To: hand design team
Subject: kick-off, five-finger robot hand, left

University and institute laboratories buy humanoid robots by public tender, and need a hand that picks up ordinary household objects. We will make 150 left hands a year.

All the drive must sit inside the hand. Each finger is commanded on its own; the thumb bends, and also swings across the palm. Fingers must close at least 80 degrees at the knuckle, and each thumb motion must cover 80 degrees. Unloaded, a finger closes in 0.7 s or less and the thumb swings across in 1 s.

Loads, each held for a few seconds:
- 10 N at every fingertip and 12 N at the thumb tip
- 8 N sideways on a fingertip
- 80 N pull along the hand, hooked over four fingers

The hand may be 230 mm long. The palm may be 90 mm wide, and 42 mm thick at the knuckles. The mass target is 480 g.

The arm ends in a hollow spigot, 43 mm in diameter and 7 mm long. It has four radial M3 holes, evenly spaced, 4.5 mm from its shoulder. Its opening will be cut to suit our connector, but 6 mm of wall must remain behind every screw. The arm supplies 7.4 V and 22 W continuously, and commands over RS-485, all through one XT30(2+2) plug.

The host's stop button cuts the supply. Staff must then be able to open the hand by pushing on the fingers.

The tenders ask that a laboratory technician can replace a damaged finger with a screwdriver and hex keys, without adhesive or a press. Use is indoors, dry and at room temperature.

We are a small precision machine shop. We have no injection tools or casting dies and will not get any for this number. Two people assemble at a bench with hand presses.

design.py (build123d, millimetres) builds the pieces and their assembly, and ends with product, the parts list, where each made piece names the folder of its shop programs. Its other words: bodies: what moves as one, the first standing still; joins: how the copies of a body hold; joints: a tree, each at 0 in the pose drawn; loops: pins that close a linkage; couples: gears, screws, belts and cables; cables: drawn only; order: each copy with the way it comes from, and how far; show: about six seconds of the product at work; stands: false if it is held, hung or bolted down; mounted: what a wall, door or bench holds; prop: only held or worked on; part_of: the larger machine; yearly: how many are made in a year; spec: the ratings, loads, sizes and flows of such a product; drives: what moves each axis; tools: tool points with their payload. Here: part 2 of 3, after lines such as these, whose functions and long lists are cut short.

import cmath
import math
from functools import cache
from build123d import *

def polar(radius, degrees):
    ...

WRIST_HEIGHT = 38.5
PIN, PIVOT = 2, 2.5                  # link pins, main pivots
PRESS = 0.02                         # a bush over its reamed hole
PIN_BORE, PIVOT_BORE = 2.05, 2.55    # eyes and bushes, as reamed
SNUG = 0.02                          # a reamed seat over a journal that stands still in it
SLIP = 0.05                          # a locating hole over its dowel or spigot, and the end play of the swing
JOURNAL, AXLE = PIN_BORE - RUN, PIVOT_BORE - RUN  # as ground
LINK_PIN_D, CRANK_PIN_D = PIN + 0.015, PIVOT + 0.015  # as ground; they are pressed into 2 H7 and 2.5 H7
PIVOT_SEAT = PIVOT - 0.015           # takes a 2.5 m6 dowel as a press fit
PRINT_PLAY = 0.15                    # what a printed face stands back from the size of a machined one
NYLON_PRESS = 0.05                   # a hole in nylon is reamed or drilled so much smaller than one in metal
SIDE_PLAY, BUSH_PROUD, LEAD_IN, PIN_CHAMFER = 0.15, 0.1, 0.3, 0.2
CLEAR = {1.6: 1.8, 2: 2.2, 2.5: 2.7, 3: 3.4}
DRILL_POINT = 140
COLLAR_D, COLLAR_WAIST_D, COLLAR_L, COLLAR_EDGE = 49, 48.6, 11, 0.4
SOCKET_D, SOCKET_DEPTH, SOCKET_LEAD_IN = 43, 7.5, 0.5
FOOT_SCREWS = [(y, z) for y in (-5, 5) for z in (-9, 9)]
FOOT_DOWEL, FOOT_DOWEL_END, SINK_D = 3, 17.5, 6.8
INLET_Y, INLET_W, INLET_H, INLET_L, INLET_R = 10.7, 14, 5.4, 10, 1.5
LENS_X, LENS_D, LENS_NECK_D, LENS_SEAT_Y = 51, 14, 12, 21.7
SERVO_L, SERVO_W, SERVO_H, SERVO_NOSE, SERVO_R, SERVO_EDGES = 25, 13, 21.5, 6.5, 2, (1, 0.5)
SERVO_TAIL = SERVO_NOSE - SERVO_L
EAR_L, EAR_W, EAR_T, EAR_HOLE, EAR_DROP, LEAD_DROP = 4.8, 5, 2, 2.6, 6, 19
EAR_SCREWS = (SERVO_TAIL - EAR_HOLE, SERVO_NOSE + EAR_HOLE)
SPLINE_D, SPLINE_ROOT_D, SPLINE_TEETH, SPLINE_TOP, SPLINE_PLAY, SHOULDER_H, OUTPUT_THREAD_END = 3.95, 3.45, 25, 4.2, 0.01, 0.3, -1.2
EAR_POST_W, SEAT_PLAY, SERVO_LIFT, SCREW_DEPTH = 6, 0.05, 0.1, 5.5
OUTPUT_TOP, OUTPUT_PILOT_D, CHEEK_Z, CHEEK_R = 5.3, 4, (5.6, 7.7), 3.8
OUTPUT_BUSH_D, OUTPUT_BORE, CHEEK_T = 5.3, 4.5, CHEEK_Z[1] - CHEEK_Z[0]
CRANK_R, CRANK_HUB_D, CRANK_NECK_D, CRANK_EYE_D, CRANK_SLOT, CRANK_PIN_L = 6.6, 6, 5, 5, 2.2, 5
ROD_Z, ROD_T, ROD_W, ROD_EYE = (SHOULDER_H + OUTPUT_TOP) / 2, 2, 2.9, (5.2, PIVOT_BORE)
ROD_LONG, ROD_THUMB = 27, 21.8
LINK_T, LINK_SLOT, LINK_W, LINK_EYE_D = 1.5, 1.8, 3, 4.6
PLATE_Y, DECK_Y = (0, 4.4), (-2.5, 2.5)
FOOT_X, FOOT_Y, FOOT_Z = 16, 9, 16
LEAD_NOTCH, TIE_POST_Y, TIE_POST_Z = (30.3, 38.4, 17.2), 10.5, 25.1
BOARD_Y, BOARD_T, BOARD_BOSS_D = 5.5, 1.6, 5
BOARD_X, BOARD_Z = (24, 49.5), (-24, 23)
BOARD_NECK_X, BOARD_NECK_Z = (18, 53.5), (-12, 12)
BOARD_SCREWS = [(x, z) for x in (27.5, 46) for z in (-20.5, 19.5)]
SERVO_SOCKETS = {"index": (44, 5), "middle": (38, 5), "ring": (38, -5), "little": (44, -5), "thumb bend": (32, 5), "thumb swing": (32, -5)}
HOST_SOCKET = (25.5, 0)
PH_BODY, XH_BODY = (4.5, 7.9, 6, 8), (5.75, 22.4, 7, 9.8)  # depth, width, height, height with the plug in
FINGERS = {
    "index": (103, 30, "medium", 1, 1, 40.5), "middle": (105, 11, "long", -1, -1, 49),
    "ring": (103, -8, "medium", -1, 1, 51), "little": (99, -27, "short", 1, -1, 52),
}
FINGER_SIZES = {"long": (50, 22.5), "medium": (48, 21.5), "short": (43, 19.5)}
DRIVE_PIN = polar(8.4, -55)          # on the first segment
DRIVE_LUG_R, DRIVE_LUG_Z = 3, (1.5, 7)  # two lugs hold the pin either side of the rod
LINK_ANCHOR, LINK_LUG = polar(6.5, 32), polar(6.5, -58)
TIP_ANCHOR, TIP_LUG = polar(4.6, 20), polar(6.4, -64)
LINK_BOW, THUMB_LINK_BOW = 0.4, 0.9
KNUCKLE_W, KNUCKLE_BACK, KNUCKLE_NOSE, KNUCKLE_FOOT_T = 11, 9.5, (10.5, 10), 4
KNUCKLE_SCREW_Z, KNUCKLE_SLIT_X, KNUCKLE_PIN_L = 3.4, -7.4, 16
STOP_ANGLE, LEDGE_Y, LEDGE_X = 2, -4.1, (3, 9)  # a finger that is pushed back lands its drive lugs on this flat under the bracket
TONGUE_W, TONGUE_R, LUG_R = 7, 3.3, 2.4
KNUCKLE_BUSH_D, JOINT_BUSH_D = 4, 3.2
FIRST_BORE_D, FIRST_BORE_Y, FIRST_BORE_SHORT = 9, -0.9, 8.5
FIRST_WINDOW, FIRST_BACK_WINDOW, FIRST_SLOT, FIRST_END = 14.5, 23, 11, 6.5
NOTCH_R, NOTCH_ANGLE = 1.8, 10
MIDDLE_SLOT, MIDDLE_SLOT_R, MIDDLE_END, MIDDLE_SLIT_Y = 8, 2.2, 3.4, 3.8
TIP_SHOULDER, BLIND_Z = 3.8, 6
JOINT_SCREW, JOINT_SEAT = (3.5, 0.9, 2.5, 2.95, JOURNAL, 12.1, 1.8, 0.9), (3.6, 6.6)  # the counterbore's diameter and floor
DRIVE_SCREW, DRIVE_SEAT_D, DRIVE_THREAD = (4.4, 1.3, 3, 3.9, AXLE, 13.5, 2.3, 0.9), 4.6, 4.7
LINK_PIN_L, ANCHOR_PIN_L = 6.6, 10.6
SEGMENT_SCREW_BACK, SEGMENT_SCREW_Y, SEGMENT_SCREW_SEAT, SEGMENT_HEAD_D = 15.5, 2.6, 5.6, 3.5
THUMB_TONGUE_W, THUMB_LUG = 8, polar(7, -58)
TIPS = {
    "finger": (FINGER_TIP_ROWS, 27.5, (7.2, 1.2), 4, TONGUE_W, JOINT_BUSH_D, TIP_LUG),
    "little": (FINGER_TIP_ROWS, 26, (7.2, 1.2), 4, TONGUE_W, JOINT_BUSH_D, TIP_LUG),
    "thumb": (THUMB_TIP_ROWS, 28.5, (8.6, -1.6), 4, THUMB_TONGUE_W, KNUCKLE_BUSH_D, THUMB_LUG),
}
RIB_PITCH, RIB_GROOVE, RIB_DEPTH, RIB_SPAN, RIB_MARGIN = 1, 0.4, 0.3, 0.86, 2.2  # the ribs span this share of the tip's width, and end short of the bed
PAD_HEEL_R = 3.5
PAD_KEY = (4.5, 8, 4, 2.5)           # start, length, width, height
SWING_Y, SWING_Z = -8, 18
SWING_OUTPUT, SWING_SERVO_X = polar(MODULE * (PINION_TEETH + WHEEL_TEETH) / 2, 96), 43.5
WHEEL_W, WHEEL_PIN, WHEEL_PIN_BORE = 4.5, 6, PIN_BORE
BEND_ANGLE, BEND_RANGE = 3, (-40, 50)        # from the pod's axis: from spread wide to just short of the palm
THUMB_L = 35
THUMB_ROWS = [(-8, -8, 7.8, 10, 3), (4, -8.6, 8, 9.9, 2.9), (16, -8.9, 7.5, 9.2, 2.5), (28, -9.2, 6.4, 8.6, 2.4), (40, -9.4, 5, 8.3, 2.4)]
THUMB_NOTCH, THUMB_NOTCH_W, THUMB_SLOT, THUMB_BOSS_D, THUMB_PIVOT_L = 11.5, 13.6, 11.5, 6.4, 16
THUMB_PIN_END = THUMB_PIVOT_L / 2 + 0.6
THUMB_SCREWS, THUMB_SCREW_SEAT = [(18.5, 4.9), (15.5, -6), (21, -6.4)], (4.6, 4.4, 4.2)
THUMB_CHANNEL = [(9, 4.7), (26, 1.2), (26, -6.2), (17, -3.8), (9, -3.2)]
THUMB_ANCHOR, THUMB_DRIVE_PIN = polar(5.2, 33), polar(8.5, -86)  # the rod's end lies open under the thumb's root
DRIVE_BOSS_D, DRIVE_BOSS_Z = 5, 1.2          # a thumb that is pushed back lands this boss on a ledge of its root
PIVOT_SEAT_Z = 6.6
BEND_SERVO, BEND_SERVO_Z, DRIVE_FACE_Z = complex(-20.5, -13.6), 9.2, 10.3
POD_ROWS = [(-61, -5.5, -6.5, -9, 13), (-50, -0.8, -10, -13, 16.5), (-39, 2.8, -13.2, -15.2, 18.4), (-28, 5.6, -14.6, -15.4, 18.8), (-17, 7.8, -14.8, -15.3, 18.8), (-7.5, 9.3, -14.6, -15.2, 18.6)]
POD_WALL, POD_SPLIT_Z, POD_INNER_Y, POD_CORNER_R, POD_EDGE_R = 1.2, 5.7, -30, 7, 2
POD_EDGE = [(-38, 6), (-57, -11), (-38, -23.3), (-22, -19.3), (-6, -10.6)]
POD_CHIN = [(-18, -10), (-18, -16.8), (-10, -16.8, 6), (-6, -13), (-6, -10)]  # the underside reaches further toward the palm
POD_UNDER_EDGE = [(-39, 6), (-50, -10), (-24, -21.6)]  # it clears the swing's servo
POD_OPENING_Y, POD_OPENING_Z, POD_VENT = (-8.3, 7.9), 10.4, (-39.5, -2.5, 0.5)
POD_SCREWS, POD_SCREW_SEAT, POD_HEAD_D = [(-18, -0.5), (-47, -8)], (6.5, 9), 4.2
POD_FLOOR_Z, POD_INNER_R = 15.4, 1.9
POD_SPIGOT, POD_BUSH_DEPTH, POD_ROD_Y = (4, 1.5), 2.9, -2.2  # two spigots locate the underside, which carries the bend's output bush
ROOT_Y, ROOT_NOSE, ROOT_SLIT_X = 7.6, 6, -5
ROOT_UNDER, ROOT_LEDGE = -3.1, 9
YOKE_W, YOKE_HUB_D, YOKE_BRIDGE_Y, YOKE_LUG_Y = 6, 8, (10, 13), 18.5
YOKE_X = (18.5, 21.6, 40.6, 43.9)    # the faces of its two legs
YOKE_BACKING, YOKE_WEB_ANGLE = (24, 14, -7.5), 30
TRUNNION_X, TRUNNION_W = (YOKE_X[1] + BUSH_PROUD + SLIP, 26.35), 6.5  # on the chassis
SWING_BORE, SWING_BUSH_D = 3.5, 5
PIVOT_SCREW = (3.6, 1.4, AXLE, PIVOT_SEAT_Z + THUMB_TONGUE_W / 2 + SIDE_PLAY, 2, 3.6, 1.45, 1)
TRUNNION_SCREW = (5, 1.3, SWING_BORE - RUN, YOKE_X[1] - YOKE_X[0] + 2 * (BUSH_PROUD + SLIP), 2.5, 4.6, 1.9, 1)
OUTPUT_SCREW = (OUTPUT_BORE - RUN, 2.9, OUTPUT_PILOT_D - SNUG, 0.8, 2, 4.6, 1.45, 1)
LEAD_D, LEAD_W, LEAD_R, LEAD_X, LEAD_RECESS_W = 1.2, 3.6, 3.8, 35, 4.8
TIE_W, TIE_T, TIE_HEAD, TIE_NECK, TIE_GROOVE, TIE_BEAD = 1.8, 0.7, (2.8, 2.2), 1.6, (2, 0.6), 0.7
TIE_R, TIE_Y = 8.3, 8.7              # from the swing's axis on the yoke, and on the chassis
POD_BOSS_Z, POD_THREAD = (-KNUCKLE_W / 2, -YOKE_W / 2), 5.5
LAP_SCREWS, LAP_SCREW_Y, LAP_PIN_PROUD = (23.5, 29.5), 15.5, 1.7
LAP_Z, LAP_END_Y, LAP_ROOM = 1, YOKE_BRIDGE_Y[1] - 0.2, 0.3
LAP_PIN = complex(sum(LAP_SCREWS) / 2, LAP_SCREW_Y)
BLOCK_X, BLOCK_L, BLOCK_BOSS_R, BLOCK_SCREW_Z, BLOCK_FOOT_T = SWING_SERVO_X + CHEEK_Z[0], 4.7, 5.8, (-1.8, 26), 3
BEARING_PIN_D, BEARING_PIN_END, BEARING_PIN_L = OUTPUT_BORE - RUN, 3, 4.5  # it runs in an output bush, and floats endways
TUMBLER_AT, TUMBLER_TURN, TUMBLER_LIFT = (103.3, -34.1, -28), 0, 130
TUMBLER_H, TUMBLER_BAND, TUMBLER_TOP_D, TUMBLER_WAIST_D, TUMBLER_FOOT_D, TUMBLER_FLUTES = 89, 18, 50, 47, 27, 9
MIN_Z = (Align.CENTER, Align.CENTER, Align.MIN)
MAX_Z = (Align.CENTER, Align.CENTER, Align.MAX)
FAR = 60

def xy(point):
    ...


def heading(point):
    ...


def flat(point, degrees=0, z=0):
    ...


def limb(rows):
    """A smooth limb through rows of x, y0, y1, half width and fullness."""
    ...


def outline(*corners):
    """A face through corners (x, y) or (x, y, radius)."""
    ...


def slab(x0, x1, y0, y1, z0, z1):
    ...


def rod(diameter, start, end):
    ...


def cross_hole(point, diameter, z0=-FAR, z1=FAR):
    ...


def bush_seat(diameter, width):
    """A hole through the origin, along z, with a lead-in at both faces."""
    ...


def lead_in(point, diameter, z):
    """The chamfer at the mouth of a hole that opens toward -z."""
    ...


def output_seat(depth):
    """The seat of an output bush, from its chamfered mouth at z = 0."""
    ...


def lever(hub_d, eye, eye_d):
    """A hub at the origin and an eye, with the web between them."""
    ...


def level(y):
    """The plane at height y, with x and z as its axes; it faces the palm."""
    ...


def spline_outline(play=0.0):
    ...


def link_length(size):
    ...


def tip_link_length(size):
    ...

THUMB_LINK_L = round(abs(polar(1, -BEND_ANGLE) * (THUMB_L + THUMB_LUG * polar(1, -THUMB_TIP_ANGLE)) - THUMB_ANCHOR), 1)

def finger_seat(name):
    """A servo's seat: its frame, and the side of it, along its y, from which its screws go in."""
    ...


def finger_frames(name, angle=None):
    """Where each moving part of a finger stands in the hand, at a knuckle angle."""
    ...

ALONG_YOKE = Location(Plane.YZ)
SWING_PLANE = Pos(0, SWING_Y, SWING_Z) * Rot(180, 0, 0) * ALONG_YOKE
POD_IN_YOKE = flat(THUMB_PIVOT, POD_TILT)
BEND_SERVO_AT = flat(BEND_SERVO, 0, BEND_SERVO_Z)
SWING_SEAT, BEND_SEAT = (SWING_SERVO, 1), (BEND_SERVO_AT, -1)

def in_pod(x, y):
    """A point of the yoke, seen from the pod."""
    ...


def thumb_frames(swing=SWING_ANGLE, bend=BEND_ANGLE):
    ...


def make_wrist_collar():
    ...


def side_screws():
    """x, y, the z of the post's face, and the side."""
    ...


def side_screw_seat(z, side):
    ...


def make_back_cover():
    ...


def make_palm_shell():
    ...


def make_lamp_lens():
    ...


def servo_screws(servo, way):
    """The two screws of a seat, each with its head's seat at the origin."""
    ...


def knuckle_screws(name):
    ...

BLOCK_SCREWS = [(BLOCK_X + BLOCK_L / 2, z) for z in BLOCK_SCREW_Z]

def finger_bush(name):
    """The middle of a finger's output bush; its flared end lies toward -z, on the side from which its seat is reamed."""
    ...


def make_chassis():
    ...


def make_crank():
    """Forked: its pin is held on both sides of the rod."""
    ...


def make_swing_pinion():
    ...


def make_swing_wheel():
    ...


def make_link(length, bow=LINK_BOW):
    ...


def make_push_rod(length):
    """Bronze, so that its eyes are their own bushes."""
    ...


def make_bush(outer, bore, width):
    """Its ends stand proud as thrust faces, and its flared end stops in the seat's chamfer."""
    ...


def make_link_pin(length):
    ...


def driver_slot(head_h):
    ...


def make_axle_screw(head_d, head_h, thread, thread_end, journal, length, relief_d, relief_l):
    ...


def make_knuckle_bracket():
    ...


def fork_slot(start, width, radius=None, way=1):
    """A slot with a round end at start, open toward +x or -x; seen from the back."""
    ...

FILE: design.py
def make_first_segment(size):
    length = FINGER_SIZES[size][0]
    step = (length + 14) / 6
    sections = [(-7.6, 7.4, 8, 4.5), (-8.6, 8.2, 8, 4.5), (-7.9, 7.5, 7.5, 3.4), (-7, 6.5, 7, 2.7), (-6.8, 6.3, 6.8, 2.6), (-6.9, 6.5, 7.1, 2.8), (-7, 6.7, 7.3, 3)]
    side = outline((-5.2, 5, 1.5), (-3.4, -3, 3), (3, -10), (length - 13.5, -10), (length + 3, -2.4, 3), (length + FIRST_END, -0.6, 1.5), (length + FIRST_END, 3, 3), (length + FIRST_END - 2.5, 10), (5, 10))
    window_w = KNUCKLE_W + 2 * SIDE_PLAY
    with BuildPart() as segment:
        add(limb([(-6.5 + k * step, *section) for k, section in enumerate(sections)]))
        extrude(side, FAR, both=True, mode=Mode.INTERSECT)
        extrude(level(0) * fork_slot(FIRST_WINDOW, window_w, 4, -1), FAR, both=True, mode=Mode.SUBTRACT)
        extrude(level(FAR) * fork_slot(FIRST_BACK_WINDOW, window_w, 4.5, -1), FAR - FIRST_BORE_Y - 1, mode=Mode.SUBTRACT)
        extrude(level(0) * fork_slot(length - FIRST_SLOT, TONGUE_W + 2 * SIDE_PLAY), FAR, both=True, mode=Mode.SUBTRACT)
        with BuildSketch(mode=Mode.PRIVATE) as lug:  # the drive lugs
            with Locations(xy(DRIVE_PIN)):
                Circle(DRIVE_LUG_R)
                Rectangle(2 * DRIVE_LUG_R, 2 * DRIVE_LUG_R, align=(Align.CENTER, Align.MIN))
            split(bisect_by=level(LEDGE_Y))
        for way in (1, -1):
            extrude(Pos(0, 0, way * DRIVE_LUG_Z[0]) * lug.sketch, DRIVE_LUG_Z[1] - DRIVE_LUG_Z[0], dir=(0, 0, way))
        radius, end = FIRST_BORE_D / 2, length - FIRST_BORE_SHORT
        passage = outline((0, 0), (0, radius), (end, radius), (end + radius / math.tan(math.radians(DRILL_POINT / 2)), 0))
        revolve(Pos(0, FIRST_BORE_Y) * passage, Axis((0, FIRST_BORE_Y, 0), (1, 0, 0)), mode=Mode.SUBTRACT)
        add([cross_hole(0j, PIVOT_SEAT), lead_in(0j, PIVOT_SEAT, -KNUCKLE_PIN_L / 2)], mode=Mode.SUBTRACT)
        seat = -DRIVE_LUG_Z[1]
        add([cross_hole(DRIVE_PIN, AXLE + SNUG), cross_hole(DRIVE_PIN, DRIVE_SCREW[2], -FAR, seat + DRIVE_THREAD), cross_hole(DRIVE_PIN, DRIVE_SEAT_D, -FAR, seat)], mode=Mode.SUBTRACT)
        add([hole for point in middle_joint_screws(size) for hole in joint_screw_hole(point)], mode=Mode.SUBTRACT)
        add([cross_hole(segment_screw(size), 1.6, -FAR, 0), cross_hole(segment_screw(size), SEGMENT_HEAD_D, -FAR, -SEGMENT_SCREW_SEAT)], mode=Mode.SUBTRACT)
    return segment.part


def middle_joint_screws(size):
    return [FINGER_SIZES[size][0] + point for point in (0j, TIP_ANCHOR)]


def segment_screw(size):
    return complex(FINGER_SIZES[size][0] - SEGMENT_SCREW_BACK, SEGMENT_SCREW_Y)


def joint_screw_hole(point):
    seat_d, seat = JOINT_SEAT
    return [cross_hole(point, seat_d, -FAR, -seat), cross_hole(point, JOINT_SCREW[2], -FAR, 0), cross_hole(point, JOURNAL + SNUG, 0, BLIND_Z)]


NOTCH_CENTRE = polar(TONGUE_R + NOTCH_R, NOTCH_ANGLE)
MIDDLE_SHOULDER = NOTCH_CENTRE.real + NOTCH_R


def make_middle_segment(size):
    length = FINGER_SIZES[size][1]
    rows = [(5, -7, 6.7, 7.3, 2.7), (length / 2 + 5, -6.2, 6.2, 6.6, 2.6), (length + 5, -6.4, 6.6, 7, 2.8)]
    side = outline((MIDDLE_SHOULDER, 10), (MIDDLE_SHOULDER, -10), (length - 12, -10), (length + MIDDLE_END, -1.6, 2.8), (length + MIDDLE_END, 2, 3), (length, 10))
    lean = heading(LINK_LUG) - math.degrees(math.acos((TONGUE_R - LUG_R) / abs(LINK_LUG)))
    with BuildPart() as segment:
        add(limb(rows))
        extrude(side, FAR, both=True, mode=Mode.INTERSECT)
        with BuildSketch():  # the tongue, notched for the pin that anchors the tip's link
            with BuildLine():
                notch_start, notch_end = polar(TONGUE_R, NOTCH_ANGLE), NOTCH_CENTRE + NOTCH_R
                lug_end = LINK_LUG + polar(LUG_R, -55)
                ThreePointArc(xy(notch_start), (-TONGUE_R, 0), xy(polar(TONGUE_R, lean)))
                Line(xy(polar(TONGUE_R, lean)), xy(LINK_LUG + polar(LUG_R, lean)))
                RadiusArc(xy(LINK_LUG + polar(LUG_R, lean)), xy(lug_end), -LUG_R)
                Polyline(xy(lug_end), (MIDDLE_SHOULDER + 1, -5.4), (MIDDLE_SHOULDER + 1, notch_end.imag), xy(notch_end))
                ThreePointArc(xy(notch_end), xy(NOTCH_CENTRE - 1j * NOTCH_R), xy(notch_start))
            make_face()
        extrude(amount=TONGUE_W / 2, both=True)
        extrude(level(0) * fork_slot(length - MIDDLE_SLOT, TONGUE_W + 2 * SIDE_PLAY, MIDDLE_SLOT_R), FAR, both=True, mode=Mode.SUBTRACT)
        add(slab(-FAR, FAR, -FAR, MIDDLE_SLIT_Y, -LINK_SLOT / 2, LINK_SLOT / 2), mode=Mode.SUBTRACT)
        add([bush_seat(JOINT_BUSH_D, TONGUE_W), cross_hole(LINK_LUG, PIN), *joint_screw_hole(complex(length))], mode=Mode.SUBTRACT)
    return segment.part


@cache
def tip_skin(kind, inset=0.0):
    rows, length = TIPS[kind][:2]
    return limb([(share * length - inset * share**4, y0 + inset, y1 - inset, half - inset, 2.5) for share, y0, y1, half in rows])


def pad_bed(kind):
    """The frame of the flat on which a pad is bonded; the pad lies on its -y side."""
    _, _, start, slope, *_ = TIPS[kind]
    return Pos(*start) * Rot(0, 0, slope)


def pad_room(kind):
    with BuildPart() as room:
        extrude(outline((0, 0, PAD_HEEL_R), (-1.2, -12), (FAR, -12), (FAR, 0)), FAR, both=True)
        start, length, width, height = PAD_KEY
        with BuildSketch(level(0)):
            with Locations((start + length / 2, 0)):
                SlotOverall(length, width)
        extrude(amount=height, mode=Mode.SUBTRACT)
    return room.part


def make_tip(kind):
    rows, _, _, _, width, bush, lug = TIPS[kind]
    nail, slit = rows[0][2] - 0.9, LINK_SLOT / 2 + PRINT_PLAY
    lean = heading(lug) - math.degrees(math.acos((3.6 - LUG_R) / abs(lug)))
    with BuildPart() as tip:
        add(tip_skin(kind))
        extrude(outline((TIP_SHOULDER - 3.2, 10), (TIP_SHOULDER, 2.3, 3), (TIP_SHOULDER, -1, 3), (TIP_SHOULDER + 3.5, -15), (FAR, -15), (FAR, 10)), FAR, both=True, mode=Mode.INTERSECT)
        with BuildSketch():
            Circle(3.6)
            with Locations(xy(lug)):
                Circle(LUG_R)
            add(outline(xy(polar(3.6, lean)), xy(lug + polar(LUG_R, lean)), xy(lug + polar(LUG_R, -40)), (lug.real + 3.5, -3), (lug.real + 3.5, nail), (1, nail), xy(polar(3.6, 135))))
        extrude(amount=width / 2 - PRINT_PLAY, both=True)
        add(pad_bed(kind) * pad_room(kind), mode=Mode.SUBTRACT)
        add(slab(-FAR, lug.real + LINK_EYE_D / 2 + 0.4, -FAR, FAR, -slit, slit), mode=Mode.SUBTRACT)
        add([cross_hole(0j, bush - NYLON_PRESS), lead_in(0j, bush, -width / 2), cross_hole(lug, PIN - NYLON_PRESS), lead_in(lug, PIN, -width / 2)], mode=Mode.SUBTRACT)
    return tip.part


def make_pad(kind):
    """Built on its bed, which lies at y = 0."""
    length, start, half = TIPS[kind][1], TIPS[kind][2][0], RIB_SPAN * TIPS[kind][0][1][3]
    to_bed = pad_bed(kind).inverse()
    with BuildPart() as pad:
        add(to_bed * tip_skin(kind))
        add([slab(x, x + RIB_GROOVE, -FAR, -RIB_MARGIN, -half, half) for x in (2 + k * RIB_PITCH for k in range(int((length - start - 3) / RIB_PITCH)))], mode=Mode.SUBTRACT)
        add(to_bed * tip_skin(kind, RIB_DEPTH))
        add(pad_room(kind), mode=Mode.INTERSECT)
    return pad.part


# =========================================================================== thumb
def make_swing_yoke():
    """It turns on a bush in its front leg, which also holds it endways, and on a pin in its rear one, which carries the wheel."""
    front, face, rear, end = YOKE_X
    low, high = YOKE_BRIDGE_Y
    lug_end, (backing_x, backing_y, backing_z), (groove_w, groove_depth) = LAP_SCREWS[1] + 3, YOKE_BACKING, TIE_GROOVE
    web_foot = polar(YOKE_HUB_D / 2, -90 - YOKE_WEB_ANGLE)
    web_end = web_foot.real + (web_foot.imag - backing_z) / math.tan(math.radians(YOKE_WEB_ANGLE))
    side = outline(
        (front, 0), (face, 0), (face, low, 2.2), (rear, low, 1.3), (rear, 0), (end, 0), (end, high - 1, 2), (LEAD_X + LEAD_RECESS_W / 2, backing_y, 2),
        (lug_end, backing_y, 2), (lug_end, YOKE_LUG_Y, 2), (front + 2, YOKE_LUG_Y, 2), (front, high))
    with BuildPart() as yoke:
        extrude(side, YOKE_W / 2, both=True)
        add([rod(YOKE_HUB_D, (front, 0, 0), (face, 0, 0)), rod(YOKE_HUB_D, (rear, 0, 0), (end, 0, 0))])
        extrude(side & outline((backing_x, web_end), (FAR, web_end), (FAR, backing_y), (backing_x, backing_y)), -backing_z, dir=(0, 0, -1))
        extrude(Plane.YZ.offset(rear) * outline((0, 0), xy(web_foot), (web_end, backing_z), (web_end, 0)), end - rear, dir=(1, 0, 0))
        add(slab(0, LEAD_X, LAP_END_Y - LAP_ROOM, FAR, LAP_Z, FAR), mode=Mode.SUBTRACT)
        # the lead's recess, and the finger that it is tied to
        x0, x1, bed, neck = LEAD_X - LEAD_W / 2, LEAD_X + LEAD_W / 2, -LEAD_D / 2, TIE_R - groove_w / 2
        add([slab(x0, x1, neck, low, bed, bed - TIE_NECK), slab(x0, x1, neck - TIE_BEAD, neck, bed, bed - TIE_NECK - groove_depth)])
        add(slab(LEAD_X - LEAD_RECESS_W / 2, LEAD_X + LEAD_RECESS_W / 2, 0, FAR, bed, FAR), mode=Mode.SUBTRACT)
        add([rod(SWING_BUSH_D, (0, 0, 0), (face, 0, 0)), ALONG_YOKE * lead_in(0j, SWING_BUSH_D, front)], mode=Mode.SUBTRACT)
        add([rod(BEARING_PIN_END, (rear, 0, 0), (FAR, 0, 0)), rod(PIN, (rear, WHEEL_PIN, 0), (FAR, WHEEL_PIN, 0))], mode=Mode.SUBTRACT)
        add([cross_hole(LAP_PIN, PIN), *[cross_hole(complex(x, LAP_SCREW_Y), 2) for x in LAP_SCREWS]], mode=Mode.SUBTRACT)
    return yoke.part


def make_bearing_pin():
    """Its shoulder lies at z = 0; its end, below, is pressed through the wheel into the yoke."""
    with BuildPart() as pin:
        Cylinder(BEARING_PIN_D / 2, BEARING_PIN_L, align=MIN_Z)
        Cylinder((BEARING_PIN_END + PRESS) / 2, WHEEL_W + YOKE_X[3] - YOKE_X[2], align=MAX_Z)
        chamfer(pin.edges().sort_by(Axis.Z)[0], LEAD_IN)
        chamfer(pin.edges().sort_by(Axis.Z)[-1], LEAD_IN)
    return pin.part


def make_bearing_block():
    """It holds the bushes of wheel and pinion at their centre distance. x runs along the swing axis, y to the chassis."""
    base = DECK_Y[0] - SWING_Y
    foot, (low, high), (y, z) = base - BLOCK_FOOT_T, (at - SWING_Z for at in BLOCK_SCREW_Z), xy(-SWING_OUTPUT)
    with BuildPart() as block:
        with BuildSketch(Plane.YZ):
            add(outline(
                (base, low - CLEAR[2]), (base, high + CLEAR[2]), (foot, high + CLEAR[2]), (foot, BLOCK_BOSS_R), (-BLOCK_BOSS_R, BLOCK_BOSS_R, BLOCK_BOSS_R - 0.5),
                (-BLOCK_BOSS_R, -BLOCK_BOSS_R / 2, 5), (y - CHEEK_R - 0.5, z - CHEEK_R, 3), (foot, z - CHEEK_R), (foot, low - CLEAR[2])))
        extrude(amount=BLOCK_L)
        add([ALONG_YOKE * flat(centre) * output_seat(BLOCK_L) for centre in (0j, -SWING_OUTPUT)], mode=Mode.SUBTRACT)
        add([rod(CLEAR[2], (BLOCK_L / 2, 0, at), (BLOCK_L / 2, FAR, at)) for at in (low, high)], mode=Mode.SUBTRACT)
    return block.part


CRADLE_SEAT, CRADLE_POSTS = BEND_SERVO.imag + SERVO_W / 2 + SERVO_LIFT, BEND_SERVO.imag + EAR_T / 2
CRADLE_WALLS, CRADLE_LEG = (BEND_SERVO.real + SERVO_TAIL - SEAT_PLAY / 2, BEND_SERVO.real + SERVO_NOSE + SEAT_PLAY / 2), BEND_SERVO.real + SERVO_TAIL - EAR_L - 0.6


def make_thumb_cradle():
    seat, posts, leg, (x0, x1) = CRADLE_SEAT, CRADLE_POSTS, CRADLE_LEG, CRADLE_WALLS
    stop = heading(THUMB_DRIVE_PIN) - BEND_RANGE[0] + STOP_ANGLE + math.degrees(math.asin(DRIVE_BOSS_D / 2 / abs(THUMB_DRIVE_PIN)))
    ledge_root, ledge_tip = (xy(polar(radius, stop)) for radius in (ROOT_UNDER / math.sin(math.radians(stop)), ROOT_LEDGE))
    lap_end, lap_low, (spigot_d, spigot_l) = LAP_SCREWS[1] + 2.8, LAP_END_Y, POD_SPIGOT
    side = outline(
        (ROOT_NOSE, ROOT_Y, 3.5), (-9, ROOT_Y - 0.5, 3), (-20, 3.2, 3), (-41, -2, 4), xy(in_pod(LAP_SCREWS[0] - 2.6, YOKE_LUG_Y + 0.5)) + (3,), xy(in_pod(LAP_SCREWS[0] - 2.6, lap_low)) + (1.5,),
        xy(in_pod(lap_end, lap_low)) + (1.5,), (leg, posts - EAR_T), (leg, posts), (x0, posts), (x0, seat), (x1, seat), (x1, posts), (x1 + EAR_L, posts),
        (x1 + EAR_L, ROOT_UNDER, 2.1), (*ledge_root, 2.1), (*ledge_tip, 0.5), (ledge_tip[0], 2, 3))
    with BuildPart() as cradle:
        extrude(side, KNUCKLE_W / 2, both=True)
        add(slab(ROOT_SLIT_X, FAR, -FAR, FAR, -LINK_SLOT / 2, LINK_SLOT / 2), mode=Mode.SUBTRACT)
        add(slab(-FAR - 10, leg + 1.5, -FAR, FAR, -FAR, -YOKE_W / 2), mode=Mode.SUBTRACT)
        add(POD_IN_YOKE.inverse() * slab(0, FAR - 20, 0, YOKE_LUG_Y, -FAR, LAP_Z) & slab(-FAR - 10, leg + 3, -FAR, FAR, -FAR, FAR), mode=Mode.SUBTRACT)
        add([bush_seat(KNUCKLE_BUSH_D, KNUCKLE_W), *[cross_hole(*hole) for hole in cradle_holes()]], mode=Mode.SUBTRACT)
        add([cross_hole(complex(*at), spigot_d, KNUCKLE_W / 2 - spigot_l - 0.2, FAR) for at in POD_SCREWS], mode=Mode.SUBTRACT)
        add([screw * cross_hole(0j, 2, -EAR_T - SCREW_DEPTH, 0) for screw in servo_screws(*BEND_SEAT)], mode=Mode.SUBTRACT)
    return cradle.part


def cradle_holes():
    return [(THUMB_ANCHOR, PIN), (in_pod(*xy(LAP_PIN)), JOURNAL + SNUG), *[(in_pod(x, LAP_SCREW_Y), CLEAR[2]) for x in LAP_SCREWS], *[(complex(*at), CLEAR[2]) for at in POD_SCREWS]]


def pod_section(x, back, top_back, top_inner, under, inset):
    """Flat on top, round at the back, sloping away below."""
    back, top_back, top_inner, under, edge = back - inset, top_back + inset, top_inner + inset, under - inset, POD_SPLIT_Z + 0.8 - inset * 0.4
    face = outline((POD_INNER_Y - inset, top_inner), (back, top_back, POD_CORNER_R - inset), (back, edge, 3.2 - inset), (back - 1.1 * (under - edge), under, 6 - inset), (POD_INNER_Y - inset, under))
    return Plane.YZ.offset(x) * face


def pod_plan():
    with BuildSketch() as plan:
        with BuildLine():
            rear_back, rear_inner, *inner = POD_EDGE
            FilletPolyline(rear_back, rear_inner, inner[0], radius=3)
            ThreePointArc(*inner)
            Polyline(inner[-1], (inner[-1][0], FAR), (rear_back[0], FAR), rear_back)
        make_face()
    return plan.sketch


@cache
def pod_skin(inset=0.0):
    with BuildPart() as skin:
        loft([pod_section(*row, inset) for row in POD_ROWS])
    return skin.part


@cache
def pod_shell():
    end = POD_ROWS[-1][0]
    with BuildPart() as room:
        add(pod_skin(POD_WALL))
        add(slab(end - POD_WALL, FAR, -FAR, FAR, -FAR, FAR), mode=Mode.SUBTRACT)
        fillet([e for e in room.edges().group_by(Axis.X)[-1] if e.center().Y > POD_INNER_Y + 1], POD_INNER_R)
    with BuildPart() as shell:
        add(pod_skin())
        fillet([e for e in shell.edges().group_by(Axis.X)[-1] if e.center().Y > POD_INNER_Y + 1], POD_EDGE_R)
        add(room.part, mode=Mode.SUBTRACT)
    return shell.part


def pod_bosses(side, plan, diameter, starts, web_starts, web_ways, flare):
    """The bosses of the two cover screws, from the cradle to the wall; a flared web joins each to the wall beside it."""
    foot = polar(diameter / 2, -flare - 90)
    end = foot + polar(12, -flare)
    web = outline(xy(foot), xy(end), xy(end.conjugate()), xy(foot.conjugate()))
    with BuildPart() as bosses:
        for at, z, way in zip(POD_SCREWS, web_starts, web_ways):
            extrude(flat(complex(*at), way, z) * web, side * FAR)
        extrude(plan, FAR, both=True, mode=Mode.INTERSECT)
        add([cross_hole(complex(*at), diameter, z, side * FAR) for at, z in zip(POD_SCREWS, starts)])
        add(pod_skin(POD_WALL / 2), mode=Mode.INTERSECT)
    return bosses.part


def make_pod_cover():
    end = POD_ROWS[-1][0]
    with BuildPart() as cover:
        add(pod_shell())
        extrude(pod_plan(), FAR, both=True, mode=Mode.INTERSECT)
        add(slab(-2 * FAR, FAR, -FAR, FAR, POD_SPLIT_Z, FAR), mode=Mode.SUBTRACT)
        add(slab(end - POD_WALL - 0.5, 0, *POD_OPENING_Y, -POD_OPENING_Z, FAR), mode=Mode.SUBTRACT)
        add(slab(-FAR, POD_VENT[0], -1, FAR, *POD_VENT[1:]), mode=Mode.SUBTRACT)
        add(pod_bosses(-1, pod_plan(), 4.4, POD_BOSS_Z, (-POD_OPENING_Z, POD_BOSS_Z[1]), (108, 120), 35))
        add([cross_hole(complex(*at), 2, 0, z - POD_THREAD) for at, z in zip(POD_SCREWS, POD_BOSS_Z)], mode=Mode.SUBTRACT)
    return cover.part

def make_pod_underside():
    end = POD_ROWS[-1][0]
    with BuildSketch() as plan:
        add([pod_plan(), outline(*POD_CHIN)])
        add(outline(*POD_UNDER_EDGE, (POD_UNDER_EDGE[-1][0], -FAR), (-2 * FAR, -FAR), (-2 * FAR, 6)), mode=Mode.SUBTRACT)
    with BuildPart() as floor:  # thick, with the cheek of the output bush on it
        extrude(Pos(0, 0, POD_FLOOR_Z) * plan.sketch, FAR, dir=(0, 0, 1))
        add(cross_hole(BEND_SERVO, 2 * CHEEK_R, BEND_SERVO_Z + CHEEK_Z[0], FAR))
        add(pod_skin(POD_WALL / 2), mode=Mode.INTERSECT)
    with BuildPart() as cover:
        add(pod_shell())
        extrude(plan.sketch, FAR, dir=(0, 0, 1), mode=Mode.INTERSECT)
        add(slab(-2 * FAR, FAR, -FAR, FAR, POD_SPLIT_Z, -FAR), mode=Mode.SUBTRACT)
        add(slab(end - POD_WALL - 0.5, 0, POD_OPENING_Y[0], 2, 0, POD_OPENING_Z), mode=Mode.SUBTRACT)
        add(slab(end - POD_WALL - 0.5, 0, -FAR, POD_ROD_Y, 0, POD_FLOOR_Z), mode=Mode.SUBTRACT)
        add([floor.part, pod_bosses(1, plan.sketch, 6.4, [KNUCKLE_W / 2] * 2, [POD_SPLIT_Z] * 2, (110, 90), 25)])
        add([cross_hole(complex(*at), POD_SPIGOT[0] - SLIP, KNUCKLE_W / 2 - POD_SPIGOT[1], KNUCKLE_W / 2) for at in POD_SCREWS])
        add(BEND_SERVO_AT * Pos(0, 0, CHEEK_Z[0]) * output_seat(POD_BUSH_DEPTH), mode=Mode.SUBTRACT)
        for at, seat in zip(POD_SCREWS, POD_SCREW_SEAT):
            add([cross_hole(complex(*at), CLEAR[2]), cross_hole(complex(*at), POD_HEAD_D, seat, FAR)], mode=Mode.SUBTRACT)
    return cover.part


def make_thumb_half(side):
    """side -1 is the half with the screw heads, 1 the half with their threads and the rod's lever."""
    tongue = THUMB_TONGUE_W + 2 * SIDE_PLAY
    profile = outline((-6, -3, 3), (-1, -11), (THUMB_L - 10, -11), (THUMB_L + MIDDLE_END, -1.7, 2.8), (THUMB_L + MIDDLE_END, 1.5, 3), (THUMB_L - 1, 11), (3.5, 11), (-4.2, 5, 4))
    head_d, seat, boss = PIVOT_SCREW[0], PIVOT_SEAT_Z, KNUCKLE_W / 2 + SIDE_PLAY
    with BuildPart() as half:
        add(limb(THUMB_ROWS))
        extrude(profile, side * FAR, mode=Mode.INTERSECT)
        extrude(level(0) * fork_slot(THUMB_NOTCH, THUMB_NOTCH_W, 4, -1), FAR, both=True, mode=Mode.SUBTRACT)
        extrude(level(0) * fork_slot(THUMB_L - THUMB_SLOT, tongue), FAR, both=True, mode=Mode.SUBTRACT)
        extrude(outline(*THUMB_CHANNEL), 1.5, both=True, mode=Mode.SUBTRACT)
        add(cross_hole(0j, THUMB_BOSS_D, side * boss, side * (THUMB_NOTCH_W / 2 + 0.5)))
        if side > 0:
            extrude(Plane.XY.offset(boss) * lever(THUMB_BOSS_D, THUMB_DRIVE_PIN, DRIVE_BOSS_D), DRIVE_FACE_Z - boss)
            add(cross_hole(THUMB_DRIVE_PIN, DRIVE_BOSS_D, DRIVE_BOSS_Z, boss))
        add(cross_hole(0j, PIVOT, 0, side * THUMB_PIN_END), mode=Mode.SUBTRACT)
        if side < 0:
            for at, depth in zip(THUMB_SCREWS, THUMB_SCREW_SEAT):
                add([cross_hole(complex(*at), CLEAR[1.6]), cross_hole(complex(*at), 3.5, -depth, -FAR)], mode=Mode.SUBTRACT)
            add([cross_hole(complex(THUMB_L), AXLE + SNUG), cross_hole(complex(THUMB_L), head_d + 0.4, -seat, -FAR)], mode=Mode.SUBTRACT)
        else:
            add([cross_hole(complex(*at), 1.6) for at in THUMB_SCREWS], mode=Mode.SUBTRACT)
            add([cross_hole(complex(THUMB_L), 2), cross_hole(THUMB_DRIVE_PIN, TRUNNION_SCREW[4])], mode=Mode.SUBTRACT)
    return half.part


def make_shoulder_screw(head_d, head_h, journal, shank, thread, thread_l, relief_d, relief_l):
    with BuildPart() as screw:
        Cylinder(head_d / 2, head_h, align=MIN_Z)
        Cylinder(journal / 2, shank, align=MAX_Z)
        Cylinder(relief_d / 2, shank + relief_l, align=MAX_Z)
        add(cross_hole(0j, thread, -shank - thread_l, -shank - relief_l))
        chamfer(screw.edges().sort_by(Axis.Z)[0], LEAD_IN)
        chamfer(screw.edges().sort_by(Axis.Z)[-1], LEAD_IN)
        add(driver_slot(head_h), mode=Mode.SUBTRACT)
    return screw.part


def make_tumbler():
    top, foot, fluted = TUMBLER_TOP_D / 2, TUMBLER_FOOT_D / 2, TUMBLER_H - TUMBLER_BAND
    waist, step = TUMBLER_WAIST_D / 2, 360 / TUMBLER_FLUTES
    with BuildPart() as tumbler:
        for height, radius in ((0, foot), (fluted, waist - 0.1)):
            with BuildSketch(Plane.XY.offset(height)):
                with BuildLine():
                    for k in range(TUMBLER_FLUTES):
                        ThreePointArc(xy(polar(radius - 1.6, k * step)), xy(polar(radius, (k + 0.5) * step)), xy(polar(radius - 1.6, (k + 1) * step)))
                make_face()
        loft(ruled=True)
        with Locations((0, 0, fluted)):
            Cone(waist, top, TUMBLER_BAND, align=MIN_Z)
        with Locations((0, 0, 6)):
            Cone(foot - 2.6, top - 1, TUMBLER_H - 6, align=MIN_Z, mode=Mode.SUBTRACT)
    return tumbler.part


def make_control_board():
    """The bare board; its y is the hand's -z."""
    (x0, x1), (z0, z1), (neck0, neck1), (low, high) = BOARD_X, BOARD_Z, BOARD_NECK_X, BOARD_NECK_Z
    corners = [(x0, z0), (x1, z0), (x1, low), (neck1, low), (neck1, high), (x1, high), (x1, z1), (x0, z1), (x0, high), (neck0, high), (neck0, low), (x0, low)]
    with BuildPart() as board:
        extrude(outline(*[(x, -z, 1) for x, z in corners]), BOARD_T)
        add([cross_hole(complex(x, -z), CLEAR[2]) for x, z in BOARD_SCREWS], mode=Mode.SUBTRACT)
    return board.part


# =========================================================================== bought parts
def make_servo_case():
    with BuildPart() as case:
        with BuildSketch(Pos((SERVO_NOSE + SERVO_TAIL) / 2, 0)):
            RectangleRounded(SERVO_L, SERVO_W, SERVO_R)
        extrude(amount=-SERVO_H)
        for end, size in zip((0, -1), SERVO_EDGES):
            chamfer(case.edges().group_by(Axis.Z)[end], size)
        add(slab(SERVO_TAIL - EAR_L, SERVO_NOSE + EAR_L, -EAR_T / 2, EAR_T / 2, -EAR_DROP - EAR_W / 2, -EAR_DROP + EAR_W / 2))
        add([rod(CLEAR[2], (x, -FAR, -EAR_DROP), (x, FAR, -EAR_DROP)) for x in EAR_SCREWS], mode=Mode.SUBTRACT)
        add(cross_hole(0j, CRANK_HUB_D - 0.9, -2, 0), mode=Mode.SUBTRACT)
    return case.part


def make_servo_output():
    with BuildPart() as output:
        extrude(outline(*spline_outline()), SPLINE_TOP)
        add(cross_hole(0j, CRANK_HUB_D - 1, -1.95, SHOULDER_H))
        add(cross_hole(0j, 2, OUTPUT_THREAD_END, SPLINE_TOP), mode=Mode.SUBTRACT)
    return output.part


def make_dowel(diameter, length):
    with BuildPart() as dowel:
        Cylinder(diameter / 2, length, align=MIN_Z)
        chamfer(dowel.edges().filter_by(GeomType.CIRCLE), diameter / 10)
    return dowel.part


def make_cap_screw(size, length):
    head_d, key = {1.6: 3, 2: 3.8}[size], 1.5
    with BuildPart() as screw:
        Cylinder(size / 2, length, align=MAX_Z)
        Cylinder(head_d / 2, size, align=MIN_Z)
        chamfer(screw.edges().sort_by(Axis.Z)[-1], size * 0.07)
        chamfer(screw.edges().sort_by(Axis.Z)[0], size * 0.12)
        with BuildSketch(Plane.XY.offset(size)):
            RegularPolygon(key / 2, 6, major_radius=False)
        extrude(amount=-0.55 * size, mode=Mode.SUBTRACT)
    return screw.part


def make_pan_screw(size, length):
    head_d, head_h = 2 * size, round(0.8 * size, 1)
    with BuildPart() as screw:
        Cylinder(size / 2, length, align=MAX_Z)
        Cylinder(head_d / 2, head_h, align=MIN_Z)
        fillet(screw.edges().sort_by(Axis.Z)[-1], 0.55 * head_h)
        chamfer(screw.edges().sort_by(Axis.Z)[0], size * 0.12)
        with BuildSketch(Plane.XY.offset(head_h)):
            Rectangle(size, size / 4)
            Rectangle(size / 4, size)
        extrude(amount=-0.55 * head_h, mode=Mode.SUBTRACT)
    return screw.part


def make_countersunk_screw(size, length):
    with BuildPart() as screw:
        Cylinder(size / 2, length, align=MAX_Z)
        Cone(size / 2, 1.12 * size, 0.62 * size, align=MAX_Z)
        chamfer(screw.edges().sort_by(Axis.Z)[0], size / 10)
        with BuildSketch():
            RegularPolygon(1, 6, major_radius=False)
        extrude(amount=-1.3, mode=Mode.SUBTRACT)
    return screw.part


def make_cable_tie():
    """Drawn tight round a finger, above y = 0, and the flat lead that lies on it; the lead runs along z."""
    half, (head_w, head_h) = LEAD_W / 2, TIE_HEAD
    inside = outline((-half, TIE_NECK), (-half, -LEAD_D, LEAD_D / 2), (half, -LEAD_D, LEAD_D / 2), (half, TIE_NECK))
    with BuildPart() as tie:
        with BuildSketch():
            offset(inside, TIE_T)
            add(inside, mode=Mode.SUBTRACT)
        extrude(amount=TIE_W / 2, both=True)
        add(slab(-head_w / 2, head_w / 2, -LEAD_D - head_h, -LEAD_D, -head_w / 2, head_w / 2))
    return tie.part


def make_inlet():
    """Two power pins and two bus pins in a shroud, which looks out of the wrist; its back lies at z = 0."""
    depth = INLET_L - 4
    with BuildPart() as inlet:
        with BuildSketch():
            RectangleRounded(INLET_W, INLET_H, INLET_R)
        extrude(amount=-INLET_L)
        with BuildSketch(Plane.XY.offset(-INLET_L)):
            RectangleRounded(INLET_W - 1.2, INLET_H - 1.2, INLET_R - 0.6)
            with Locations((-4.2, 0), (0.8, 0)):
                Circle(1, mode=Mode.SUBTRACT)
            with Locations((4.8, -1), (4.8, 1)):
                Circle(0.4, mode=Mode.SUBTRACT)
        extrude(amount=depth, mode=Mode.SUBTRACT)
    return inlet.part


def make_socket(body):
    depth, width, height, _ = body
    with BuildPart() as socket:
        Box(depth, width, height, align=MIN_Z)
        add([slab(0.5 - depth / 2, depth / 2 - 0.5, 0.5 - width / 2, width / 2 - 0.5, 1.5, FAR), slab(0, FAR, -1.5, 1.5, 1.5, FAR)], mode=Mode.SUBTRACT)
    return socket.part


def make_plug(body):
    depth, width, height, top = body
    half = (width - 1 + PRESS) / 2  # its locking ribs press on the socket's walls
    with BuildPart() as plug:
        add([slab(0.5 - depth / 2, depth / 2 - 0.5, -half, half, 1.5, top), slab(0, depth / 2, -1.4, 1.4, 1.5, top)])
        add(slab(-depth / 2, depth / 2, -width / 2, width / 2, top - 0.8, top))
    return plug.part


# =========================================================================== assembly
HAND = Pos(0, 0, WRIST_HEIGHT)
F = {name: {part: HAND * frame for part, frame in finger_frames(name).items()} for name in FINGERS}
T = {part: HAND * frame for part, frame in thumb_frames().items()}
SEATS = [(HAND * servo, way) for servo, way in (*map(finger_seat, FINGERS), SWING_SEAT)] + [(T["pod"] * BEND_SEAT[0], BEND_SEAT[1])]
SERVOS = [servo for servo, _ in SEATS]
OUTPUTS = [f["crank"] for f in F.values()] + [T["pinion"], T["crank"]]
CRANKS = [f["crank"] for f in F.values()] + [T["crank"]]
OUTPUT_BUSHES = [HAND * finger_bush(name) for name in FINGERS] + [servo * Pos(0, 0, sum(CHEEK_Z) / 2) for servo in SERVOS[-2:]]
YOKE = T["yoke"] * ALONG_YOKE
TIES = [T["yoke"] * Pos(LEAD_X, TIE_R, -LEAD_D / 2) * Rot(-90, 0, 0), HAND * Pos(LEAD_X, TIE_Y, TIE_POST_Z) * Rot(90, 0, 0)]
BOARD = HAND * Pos(0, BOARD_Y, 0) * Rot(-90, 0, 0)
AXES = [*FINGERS, "thumb swing", "thumb bend"]
SOCKETS = [BOARD * Pos(x, -z, BOARD_T) for x, z in map(SERVO_SOCKETS.get, AXES)]
HOST = BOARD * Pos(HOST_SOCKET[0], -HOST_SOCKET[1], BOARD_T)
WHEEL_BUSH = HAND * SWING_PLANE * Pos(0, 0, BLOCK_X + CHEEK_T / 2)


def sized(size):
    return [F[name] for name, row in FINGERS.items() if row[2] == size]


def across(frame, point, length):
    """A pin that lies across a frame's middle plane."""
    return frame * flat(point, 0, -length / 2)


if __name__ == "__main__":
    first = {size: make_first_segment(size) for size in FINGER_SIZES}
    middle = {size: make_middle_segment(size) for size in FINGER_SIZES}
    link = {size: make_link(link_length(size)) for size in FINGER_SIZES}
    tip_link = {size: make_link(tip_link_length(size)) for size in FINGER_SIZES}
    tip, pad = {kind: make_tip(kind) for kind in TIPS}, {kind: make_pad(kind) for kind in TIPS}
    bracket, crank, crank_pin, long_rod = make_knuckle_bracket(), make_crank(), make_dowel(CRANK_PIN_D, CRANK_PIN_L), make_push_rod(ROD_LONG)
    knuckle_bush, joint_bush = make_bush(KNUCKLE_BUSH_D, PIVOT_BORE, KNUCKLE_W), make_bush(JOINT_BUSH_D, PIN_BORE, TONGUE_W)
    output_bush, output_screw = make_bush(OUTPUT_BUSH_D, OUTPUT_BORE, CHEEK_T), make_shoulder_screw(*OUTPUT_SCREW)
    link_pin, anchor_pin = make_link_pin(LINK_PIN_L), make_link_pin(ANCHOR_PIN_L)
    joint_screw, drive_pin, trunnion_screw = make_axle_screw(*JOINT_SCREW), make_axle_screw(*DRIVE_SCREW), make_shoulder_screw(*TRUNNION_SCREW)
    case, output, tie = make_servo_case(), make_servo_output(), make_cable_tie()
    socket, plug = make_socket(PH_BODY), make_plug(PH_BODY)
    pin = {size: make_dowel(*size) for size in [(PIVOT, KNUCKLE_PIN_L), (FOOT_DOWEL, 8)]}
    cap = {size: make_cap_screw(*size) for size in [(1.6, 6), (2, 5), (2, 6), (2, 8), (2, 16)]}
    thumb_screw, side_screw, wrist_screw = make_pan_screw(1.6, 8), make_pan_screw(1.6, 3), make_countersunk_screw(3, 8)
    assembly = Compound(children=[
        HAND * make_chassis(),  # Chassis-1
        HAND * make_wrist_collar(),  # Wrist collar-1
        HAND * make_back_cover(),  # Back cover-1
        HAND * make_palm_shell(),  # Palm shell-1
        HAND * Pos(LENS_X, LENS_SEAT_Y, 0) * Rot(-90, 0, 0) * make_lamp_lens(),  # Lamp lens-1
        HAND * Pos(COLLAR_L, INLET_Y, 0) * Rot(0, 90, 0) * make_inlet(),  # Wrist socket-1
        *[HAND * Pos(SOCKET_DEPTH + 0.04, y, z) * Rot(0, -90, 0) * wrist_screw for y, z in FOOT_SCREWS],  # Wrist screw
        *[HAND * Pos(x, y, side_screw_seat(z, side)) * Rot(90 - 90 * side, 0, 0) * cap[1.6, 6] for x, y, z, side in side_screws()],  # Side screw
        HAND * Pos(FOOT_X - 8, 0, 0) * Rot(0, 90, 0) * pin[3, 8],  # Wrist pin-1
        BOARD * make_control_board(),  # Control board-1
        *[BOARD * Pos(x, -z, BOARD_T) * cap[2, 5] for x, z in BOARD_SCREWS],  # Board screw
        *[place * socket for place in SOCKETS],  # Servo socket
        *[place * plug for place in SOCKETS],  # Servo plug
        HOST * make_socket(XH_BODY),  # Host socket-1
        HOST * make_plug(XH_BODY),  # Host plug-1
        *[place * case for place in SERVOS],  # Servo case
        *[place * output for place in OUTPUTS],  # Servo output
        *[screw * cap[2, 6] for seat in SEATS for screw in servo_screws(*seat)],  # Servo screw
        *[place * Pos(0, 0, OUTPUT_TOP) * output_screw for place in OUTPUTS],  # Output screw
        *[place * output_bush for place in OUTPUT_BUSHES],  # Output bush
        *[place * crank for place in CRANKS],  # Crank
        *[place * Pos(CRANK_R, 0, ROD_Z - CRANK_PIN_L / 2) * crank_pin for place in CRANKS],  # Crank pin
        *[f["rod"] * long_rod for f in F.values()],  # Push rod long
        T["rod"] * make_push_rod(ROD_THUMB),  # Push rod thumb-1
        T["pinion"] * make_swing_pinion(),  # Swing pinion-1
        YOKE * Pos(0, 0, YOKE_X[3]) * make_swing_wheel(),  # Swing wheel-1
        *[f["knuckle"] * bracket for f in F.values()],  # Knuckle bracket
        *[HAND * screw * cap[2, 8] for name in FINGERS for screw in knuckle_screws(name)],  # Knuckle screw
        *[frame * knuckle_bush for frame in [f["knuckle"] for f in F.values()] + [T["pod"]]],  # Knuckle bush
        *[f[part] * joint_bush for part in ("middle", "tip") for f in F.values()],  # Joint bush
        *[f["first"] * first["medium"] for f in sized("medium")],  # First segment medium
        F["middle"]["first"] * first["long"],  # First segment long-1
        F["little"]["first"] * first["short"],  # First segment short-1
        *[f["middle"] * middle["medium"] for f in sized("medium")],  # Middle segment medium
        F["middle"]["middle"] * middle["long"],  # Middle segment long-1
        F["little"]["middle"] * middle["short"],  # Middle segment short-1
        *[F[name]["tip"] * tip["finger"] for name in ("index", "middle", "ring")],  # Fingertip
        *[F[name]["tip"] * pad_bed("finger") * pad["finger"] for name in ("index", "middle", "ring")],  # Finger pad
        F["little"]["tip"] * tip["little"],  # Little fingertip-1
        F["little"]["tip"] * pad_bed("little") * pad["little"],  # Little finger pad-1
        *[f["link"] * link["medium"] for f in sized("medium")],  # Link medium
        F["middle"]["link"] * link["long"],  # Link long-1
        F["little"]["link"] * link["short"],  # Link short-1
        *[f["tip link"] * tip_link["medium"] for f in sized("medium")],  # Tip link medium
        F["middle"]["tip link"] * tip_link["long"],  # Tip link long-1
        F["little"]["tip link"] * tip_link["short"],  # Tip link short-1
        *[across(f["first"], 0j, KNUCKLE_PIN_L) * pin[PIVOT, KNUCKLE_PIN_L] for f in F.values()],  # Knuckle pin
        *[f["first"] * flat(DRIVE_PIN, 0, -DRIVE_LUG_Z[1]) * Rot(180, 0, 0) * drive_pin for f in F.values()],  # Drive pin
        *[across(frames["link"], 0j, ANCHOR_PIN_L) * anchor_pin for frames in [*F.values(), T]],  # Anchor pin
        *[f[part] * Pos(0, 0, -JOINT_SEAT[1]) * Rot(180, 0, 0) * joint_screw for part in ("middle", "tip link", "tip") for f in F.values()],  # Joint screw
        *[across(f[part], lug, LINK_PIN_L) * link_pin for part, lug in (("middle", LINK_LUG), ("tip", TIP_LUG)) for f in F.values()],  # Link pin
        *[F[name]["first"] * flat(segment_screw(row[2]), 0, -SEGMENT_SCREW_SEAT) * Rot(180, 0, 0) * side_screw for name, row in FINGERS.items()],  # Segment screw
        T["yoke"] * make_swing_yoke(),  # Swing yoke-1
        YOKE * Pos(0, 0, sum(YOKE_X[:2]) / 2) * make_bush(SWING_BUSH_D, SWING_BORE, YOKE_X[1] - YOKE_X[0]),  # Swing bush-1
        HAND * SWING_PLANE * Pos(0, 0, TRUNNION_X[0] - TRUNNION_SCREW[3]) * Rot(180, 0, 0) * trunnion_screw,  # Trunnion screw-1
        YOKE * Pos(0, 0, YOKE_X[3] + WHEEL_W) * make_bearing_pin(),  # Bearing pin-1
        T["yoke"] * flat(LAP_PIN, 0, LAP_Z + LAP_PIN_PROUD - LINK_PIN_L) * link_pin,  # Link pin-9
        *[place * tie for place in TIES],  # Cable tie
        HAND * Pos(BLOCK_X, SWING_Y, SWING_Z) * make_bearing_block(),  # Bearing block-1
        WHEEL_BUSH * output_bush,  # Output bush-7
        *[HAND * Pos(x, DECK_Y[0] - BLOCK_FOOT_T, z) * Rot(90, 0, 0) * cap[2, 8] for x, z in BLOCK_SCREWS],  # Block screw
        T["pod"] * make_thumb_cradle(),  # Thumb cradle-1
        *[T["yoke"] * Pos(x, LAP_SCREW_Y, KNUCKLE_W / 2) * cap[2, 8] for x in LAP_SCREWS],  # Cradle screw
        T["pod"] * make_pod_cover(),  # Pod cover-1
        T["pod"] * make_pod_underside(),  # Pod underside-1
        *[T["pod"] * Pos(*at, seat) * cap[2, 16] for at, seat in zip(POD_SCREWS, POD_SCREW_SEAT)],  # Pod screw
        T["first"] * make_thumb_half(-1),  # Thumb upper half-1
        T["first"] * make_thumb_half(1),  # Thumb lower half-1
        *[T["first"] * Pos(*at, -seat) * Rot(180, 0, 0) * thumb_screw for at, seat in zip(THUMB_SCREWS, THUMB_SCREW_SEAT)],  # Thumb screw
        across(T["first"], 0j, THUMB_PIVOT_L) * pin[PIVOT, THUMB_PIVOT_L],  # Thumb pin-1
        T["first"] * flat(THUMB_DRIVE_PIN, 0, DRIVE_FACE_Z + TRUNNION_SCREW[3]) * trunnion_screw,  # Trunnion screw-2
        T["first"] * Pos(THUMB_L, 0, -PIVOT_SEAT_Z) * Rot(180, 0, 60) * make_shoulder_screw(*PIVOT_SCREW),  # Pivot screw-1
        T["link"] * make_link(THUMB_LINK_L, THUMB_LINK_BOW),  # Thumb link-1
        T["tip"] * tip["thumb"],  # Thumb tip-1
        T["tip"] * make_bush(KNUCKLE_BUSH_D, PIVOT_BORE, THUMB_TONGUE_W),  # Thumb bush-1
        T["tip"] * pad_bed("thumb") * pad["thumb"],  # Thumb pad-1
        across(T["tip"], THUMB_LUG, LINK_PIN_L) * link_pin,  # Link pin-10
        YOKE * Pos(WHEEL_PIN, 0, YOKE_X[2] + LEAD_IN) * link_pin,  # Link pin-11
        HAND * Pos(TUMBLER_AT) * Rot(0, 0, TUMBLER_TURN) * make_tumbler(),  # Tumbler-1
    ])


# =========================================================================== product
def at(frame, *point):
    return [round(v, 4) for v in (frame * Pos(*point or (0, 0, 0))).position]


def way(frame, *direction):
    return [round(b - a, 4) for a, b in zip(at(frame), at(frame, *direction))]


def copies(name, *numbers):
    return [f"{name}-{n}" for n in numbers]


def hinge(name, on, moves, frame, limits=None):
    """Closing is positive."""
    return {"name": name, "type": "hinge", "on": on, "moves": moves, "at": at(frame), "axis": way(frame, 0, 0, -1), **({"range": limits} if limits else {})}


def loop(first, second, frame, point):
    return {"between": [first, second], "at": at(frame, *xy(point), 0), "axis": way(frame, 0, 0, 1)}


def put(names, frame=HAND, direction=None, travel=20):
    names = [names] if isinstance(names, str) else names
    return {"put": names, **({"from": way(frame, *direction), "travel": travel} if direction else {})}


def put_along(name, frame, *moves):
    return {"put": [name], "path": [way(frame, *move) for move in moves]}


def servo_parts(n):
    return [f"{part}-{n}" for part in ("Servo case", "Servo output", "Output screw", "Output bush")] + [copies("Servo screw", 2 * n - 1, 2 * n)]


# Every screw is drawn tight on its head or shoulder; pivots, eyes and teeth are packed with lithium grease with MoS2.
# "press" at a plug is its friction lock
bodies, joints, loops, joins, order = {"palm": ["Chassis-1"]}, [], [], [], []
SIZED_COPY = {"index": "medium-1", "middle": "long-1", "ring": "medium-2", "little": "short-1"}


def crank_steps(name, n, crank_n, push_rod):
    """A servo with its crank and rod, built on the bench; gives the group that goes before it, and then its own steps."""
    case, output, screw, _, _ = servo_parts(n)
    crank, pin, frame = f"Crank-{crank_n}", f"Crank pin-{crank_n}", OUTPUTS[n - 1]
    bodies[f"{name} crank"], bodies[f"{name} rod"] = [crank, pin, output, screw], [push_rod]
    joins.append([pin, crank, "press"])
    forked = {"group": f"{name} crank", "steps": [put(crank), put(push_rod, frame, (1, 0, 0)), put(pin, frame, (0, 0, 1))]}
    return forked, [put([case, output]), put(f"@{name} crank", frame, (0, 0, 1))]


def output_screw_step(n):
    return put(servo_parts(n)[2], OUTPUTS[n - 1], (0, 0, 1))


def servo_screws_step(n):
    servo, side = SEATS[n - 1]
    return put(servo_parts(n)[-1], servo, (0, side, 0))


order += [put("Chassis-1"), *[put(f"Output bush-{n}", place, (0, 0, -1), 4) for n, place in enumerate(OUTPUT_BUSHES[:4], 1)]]
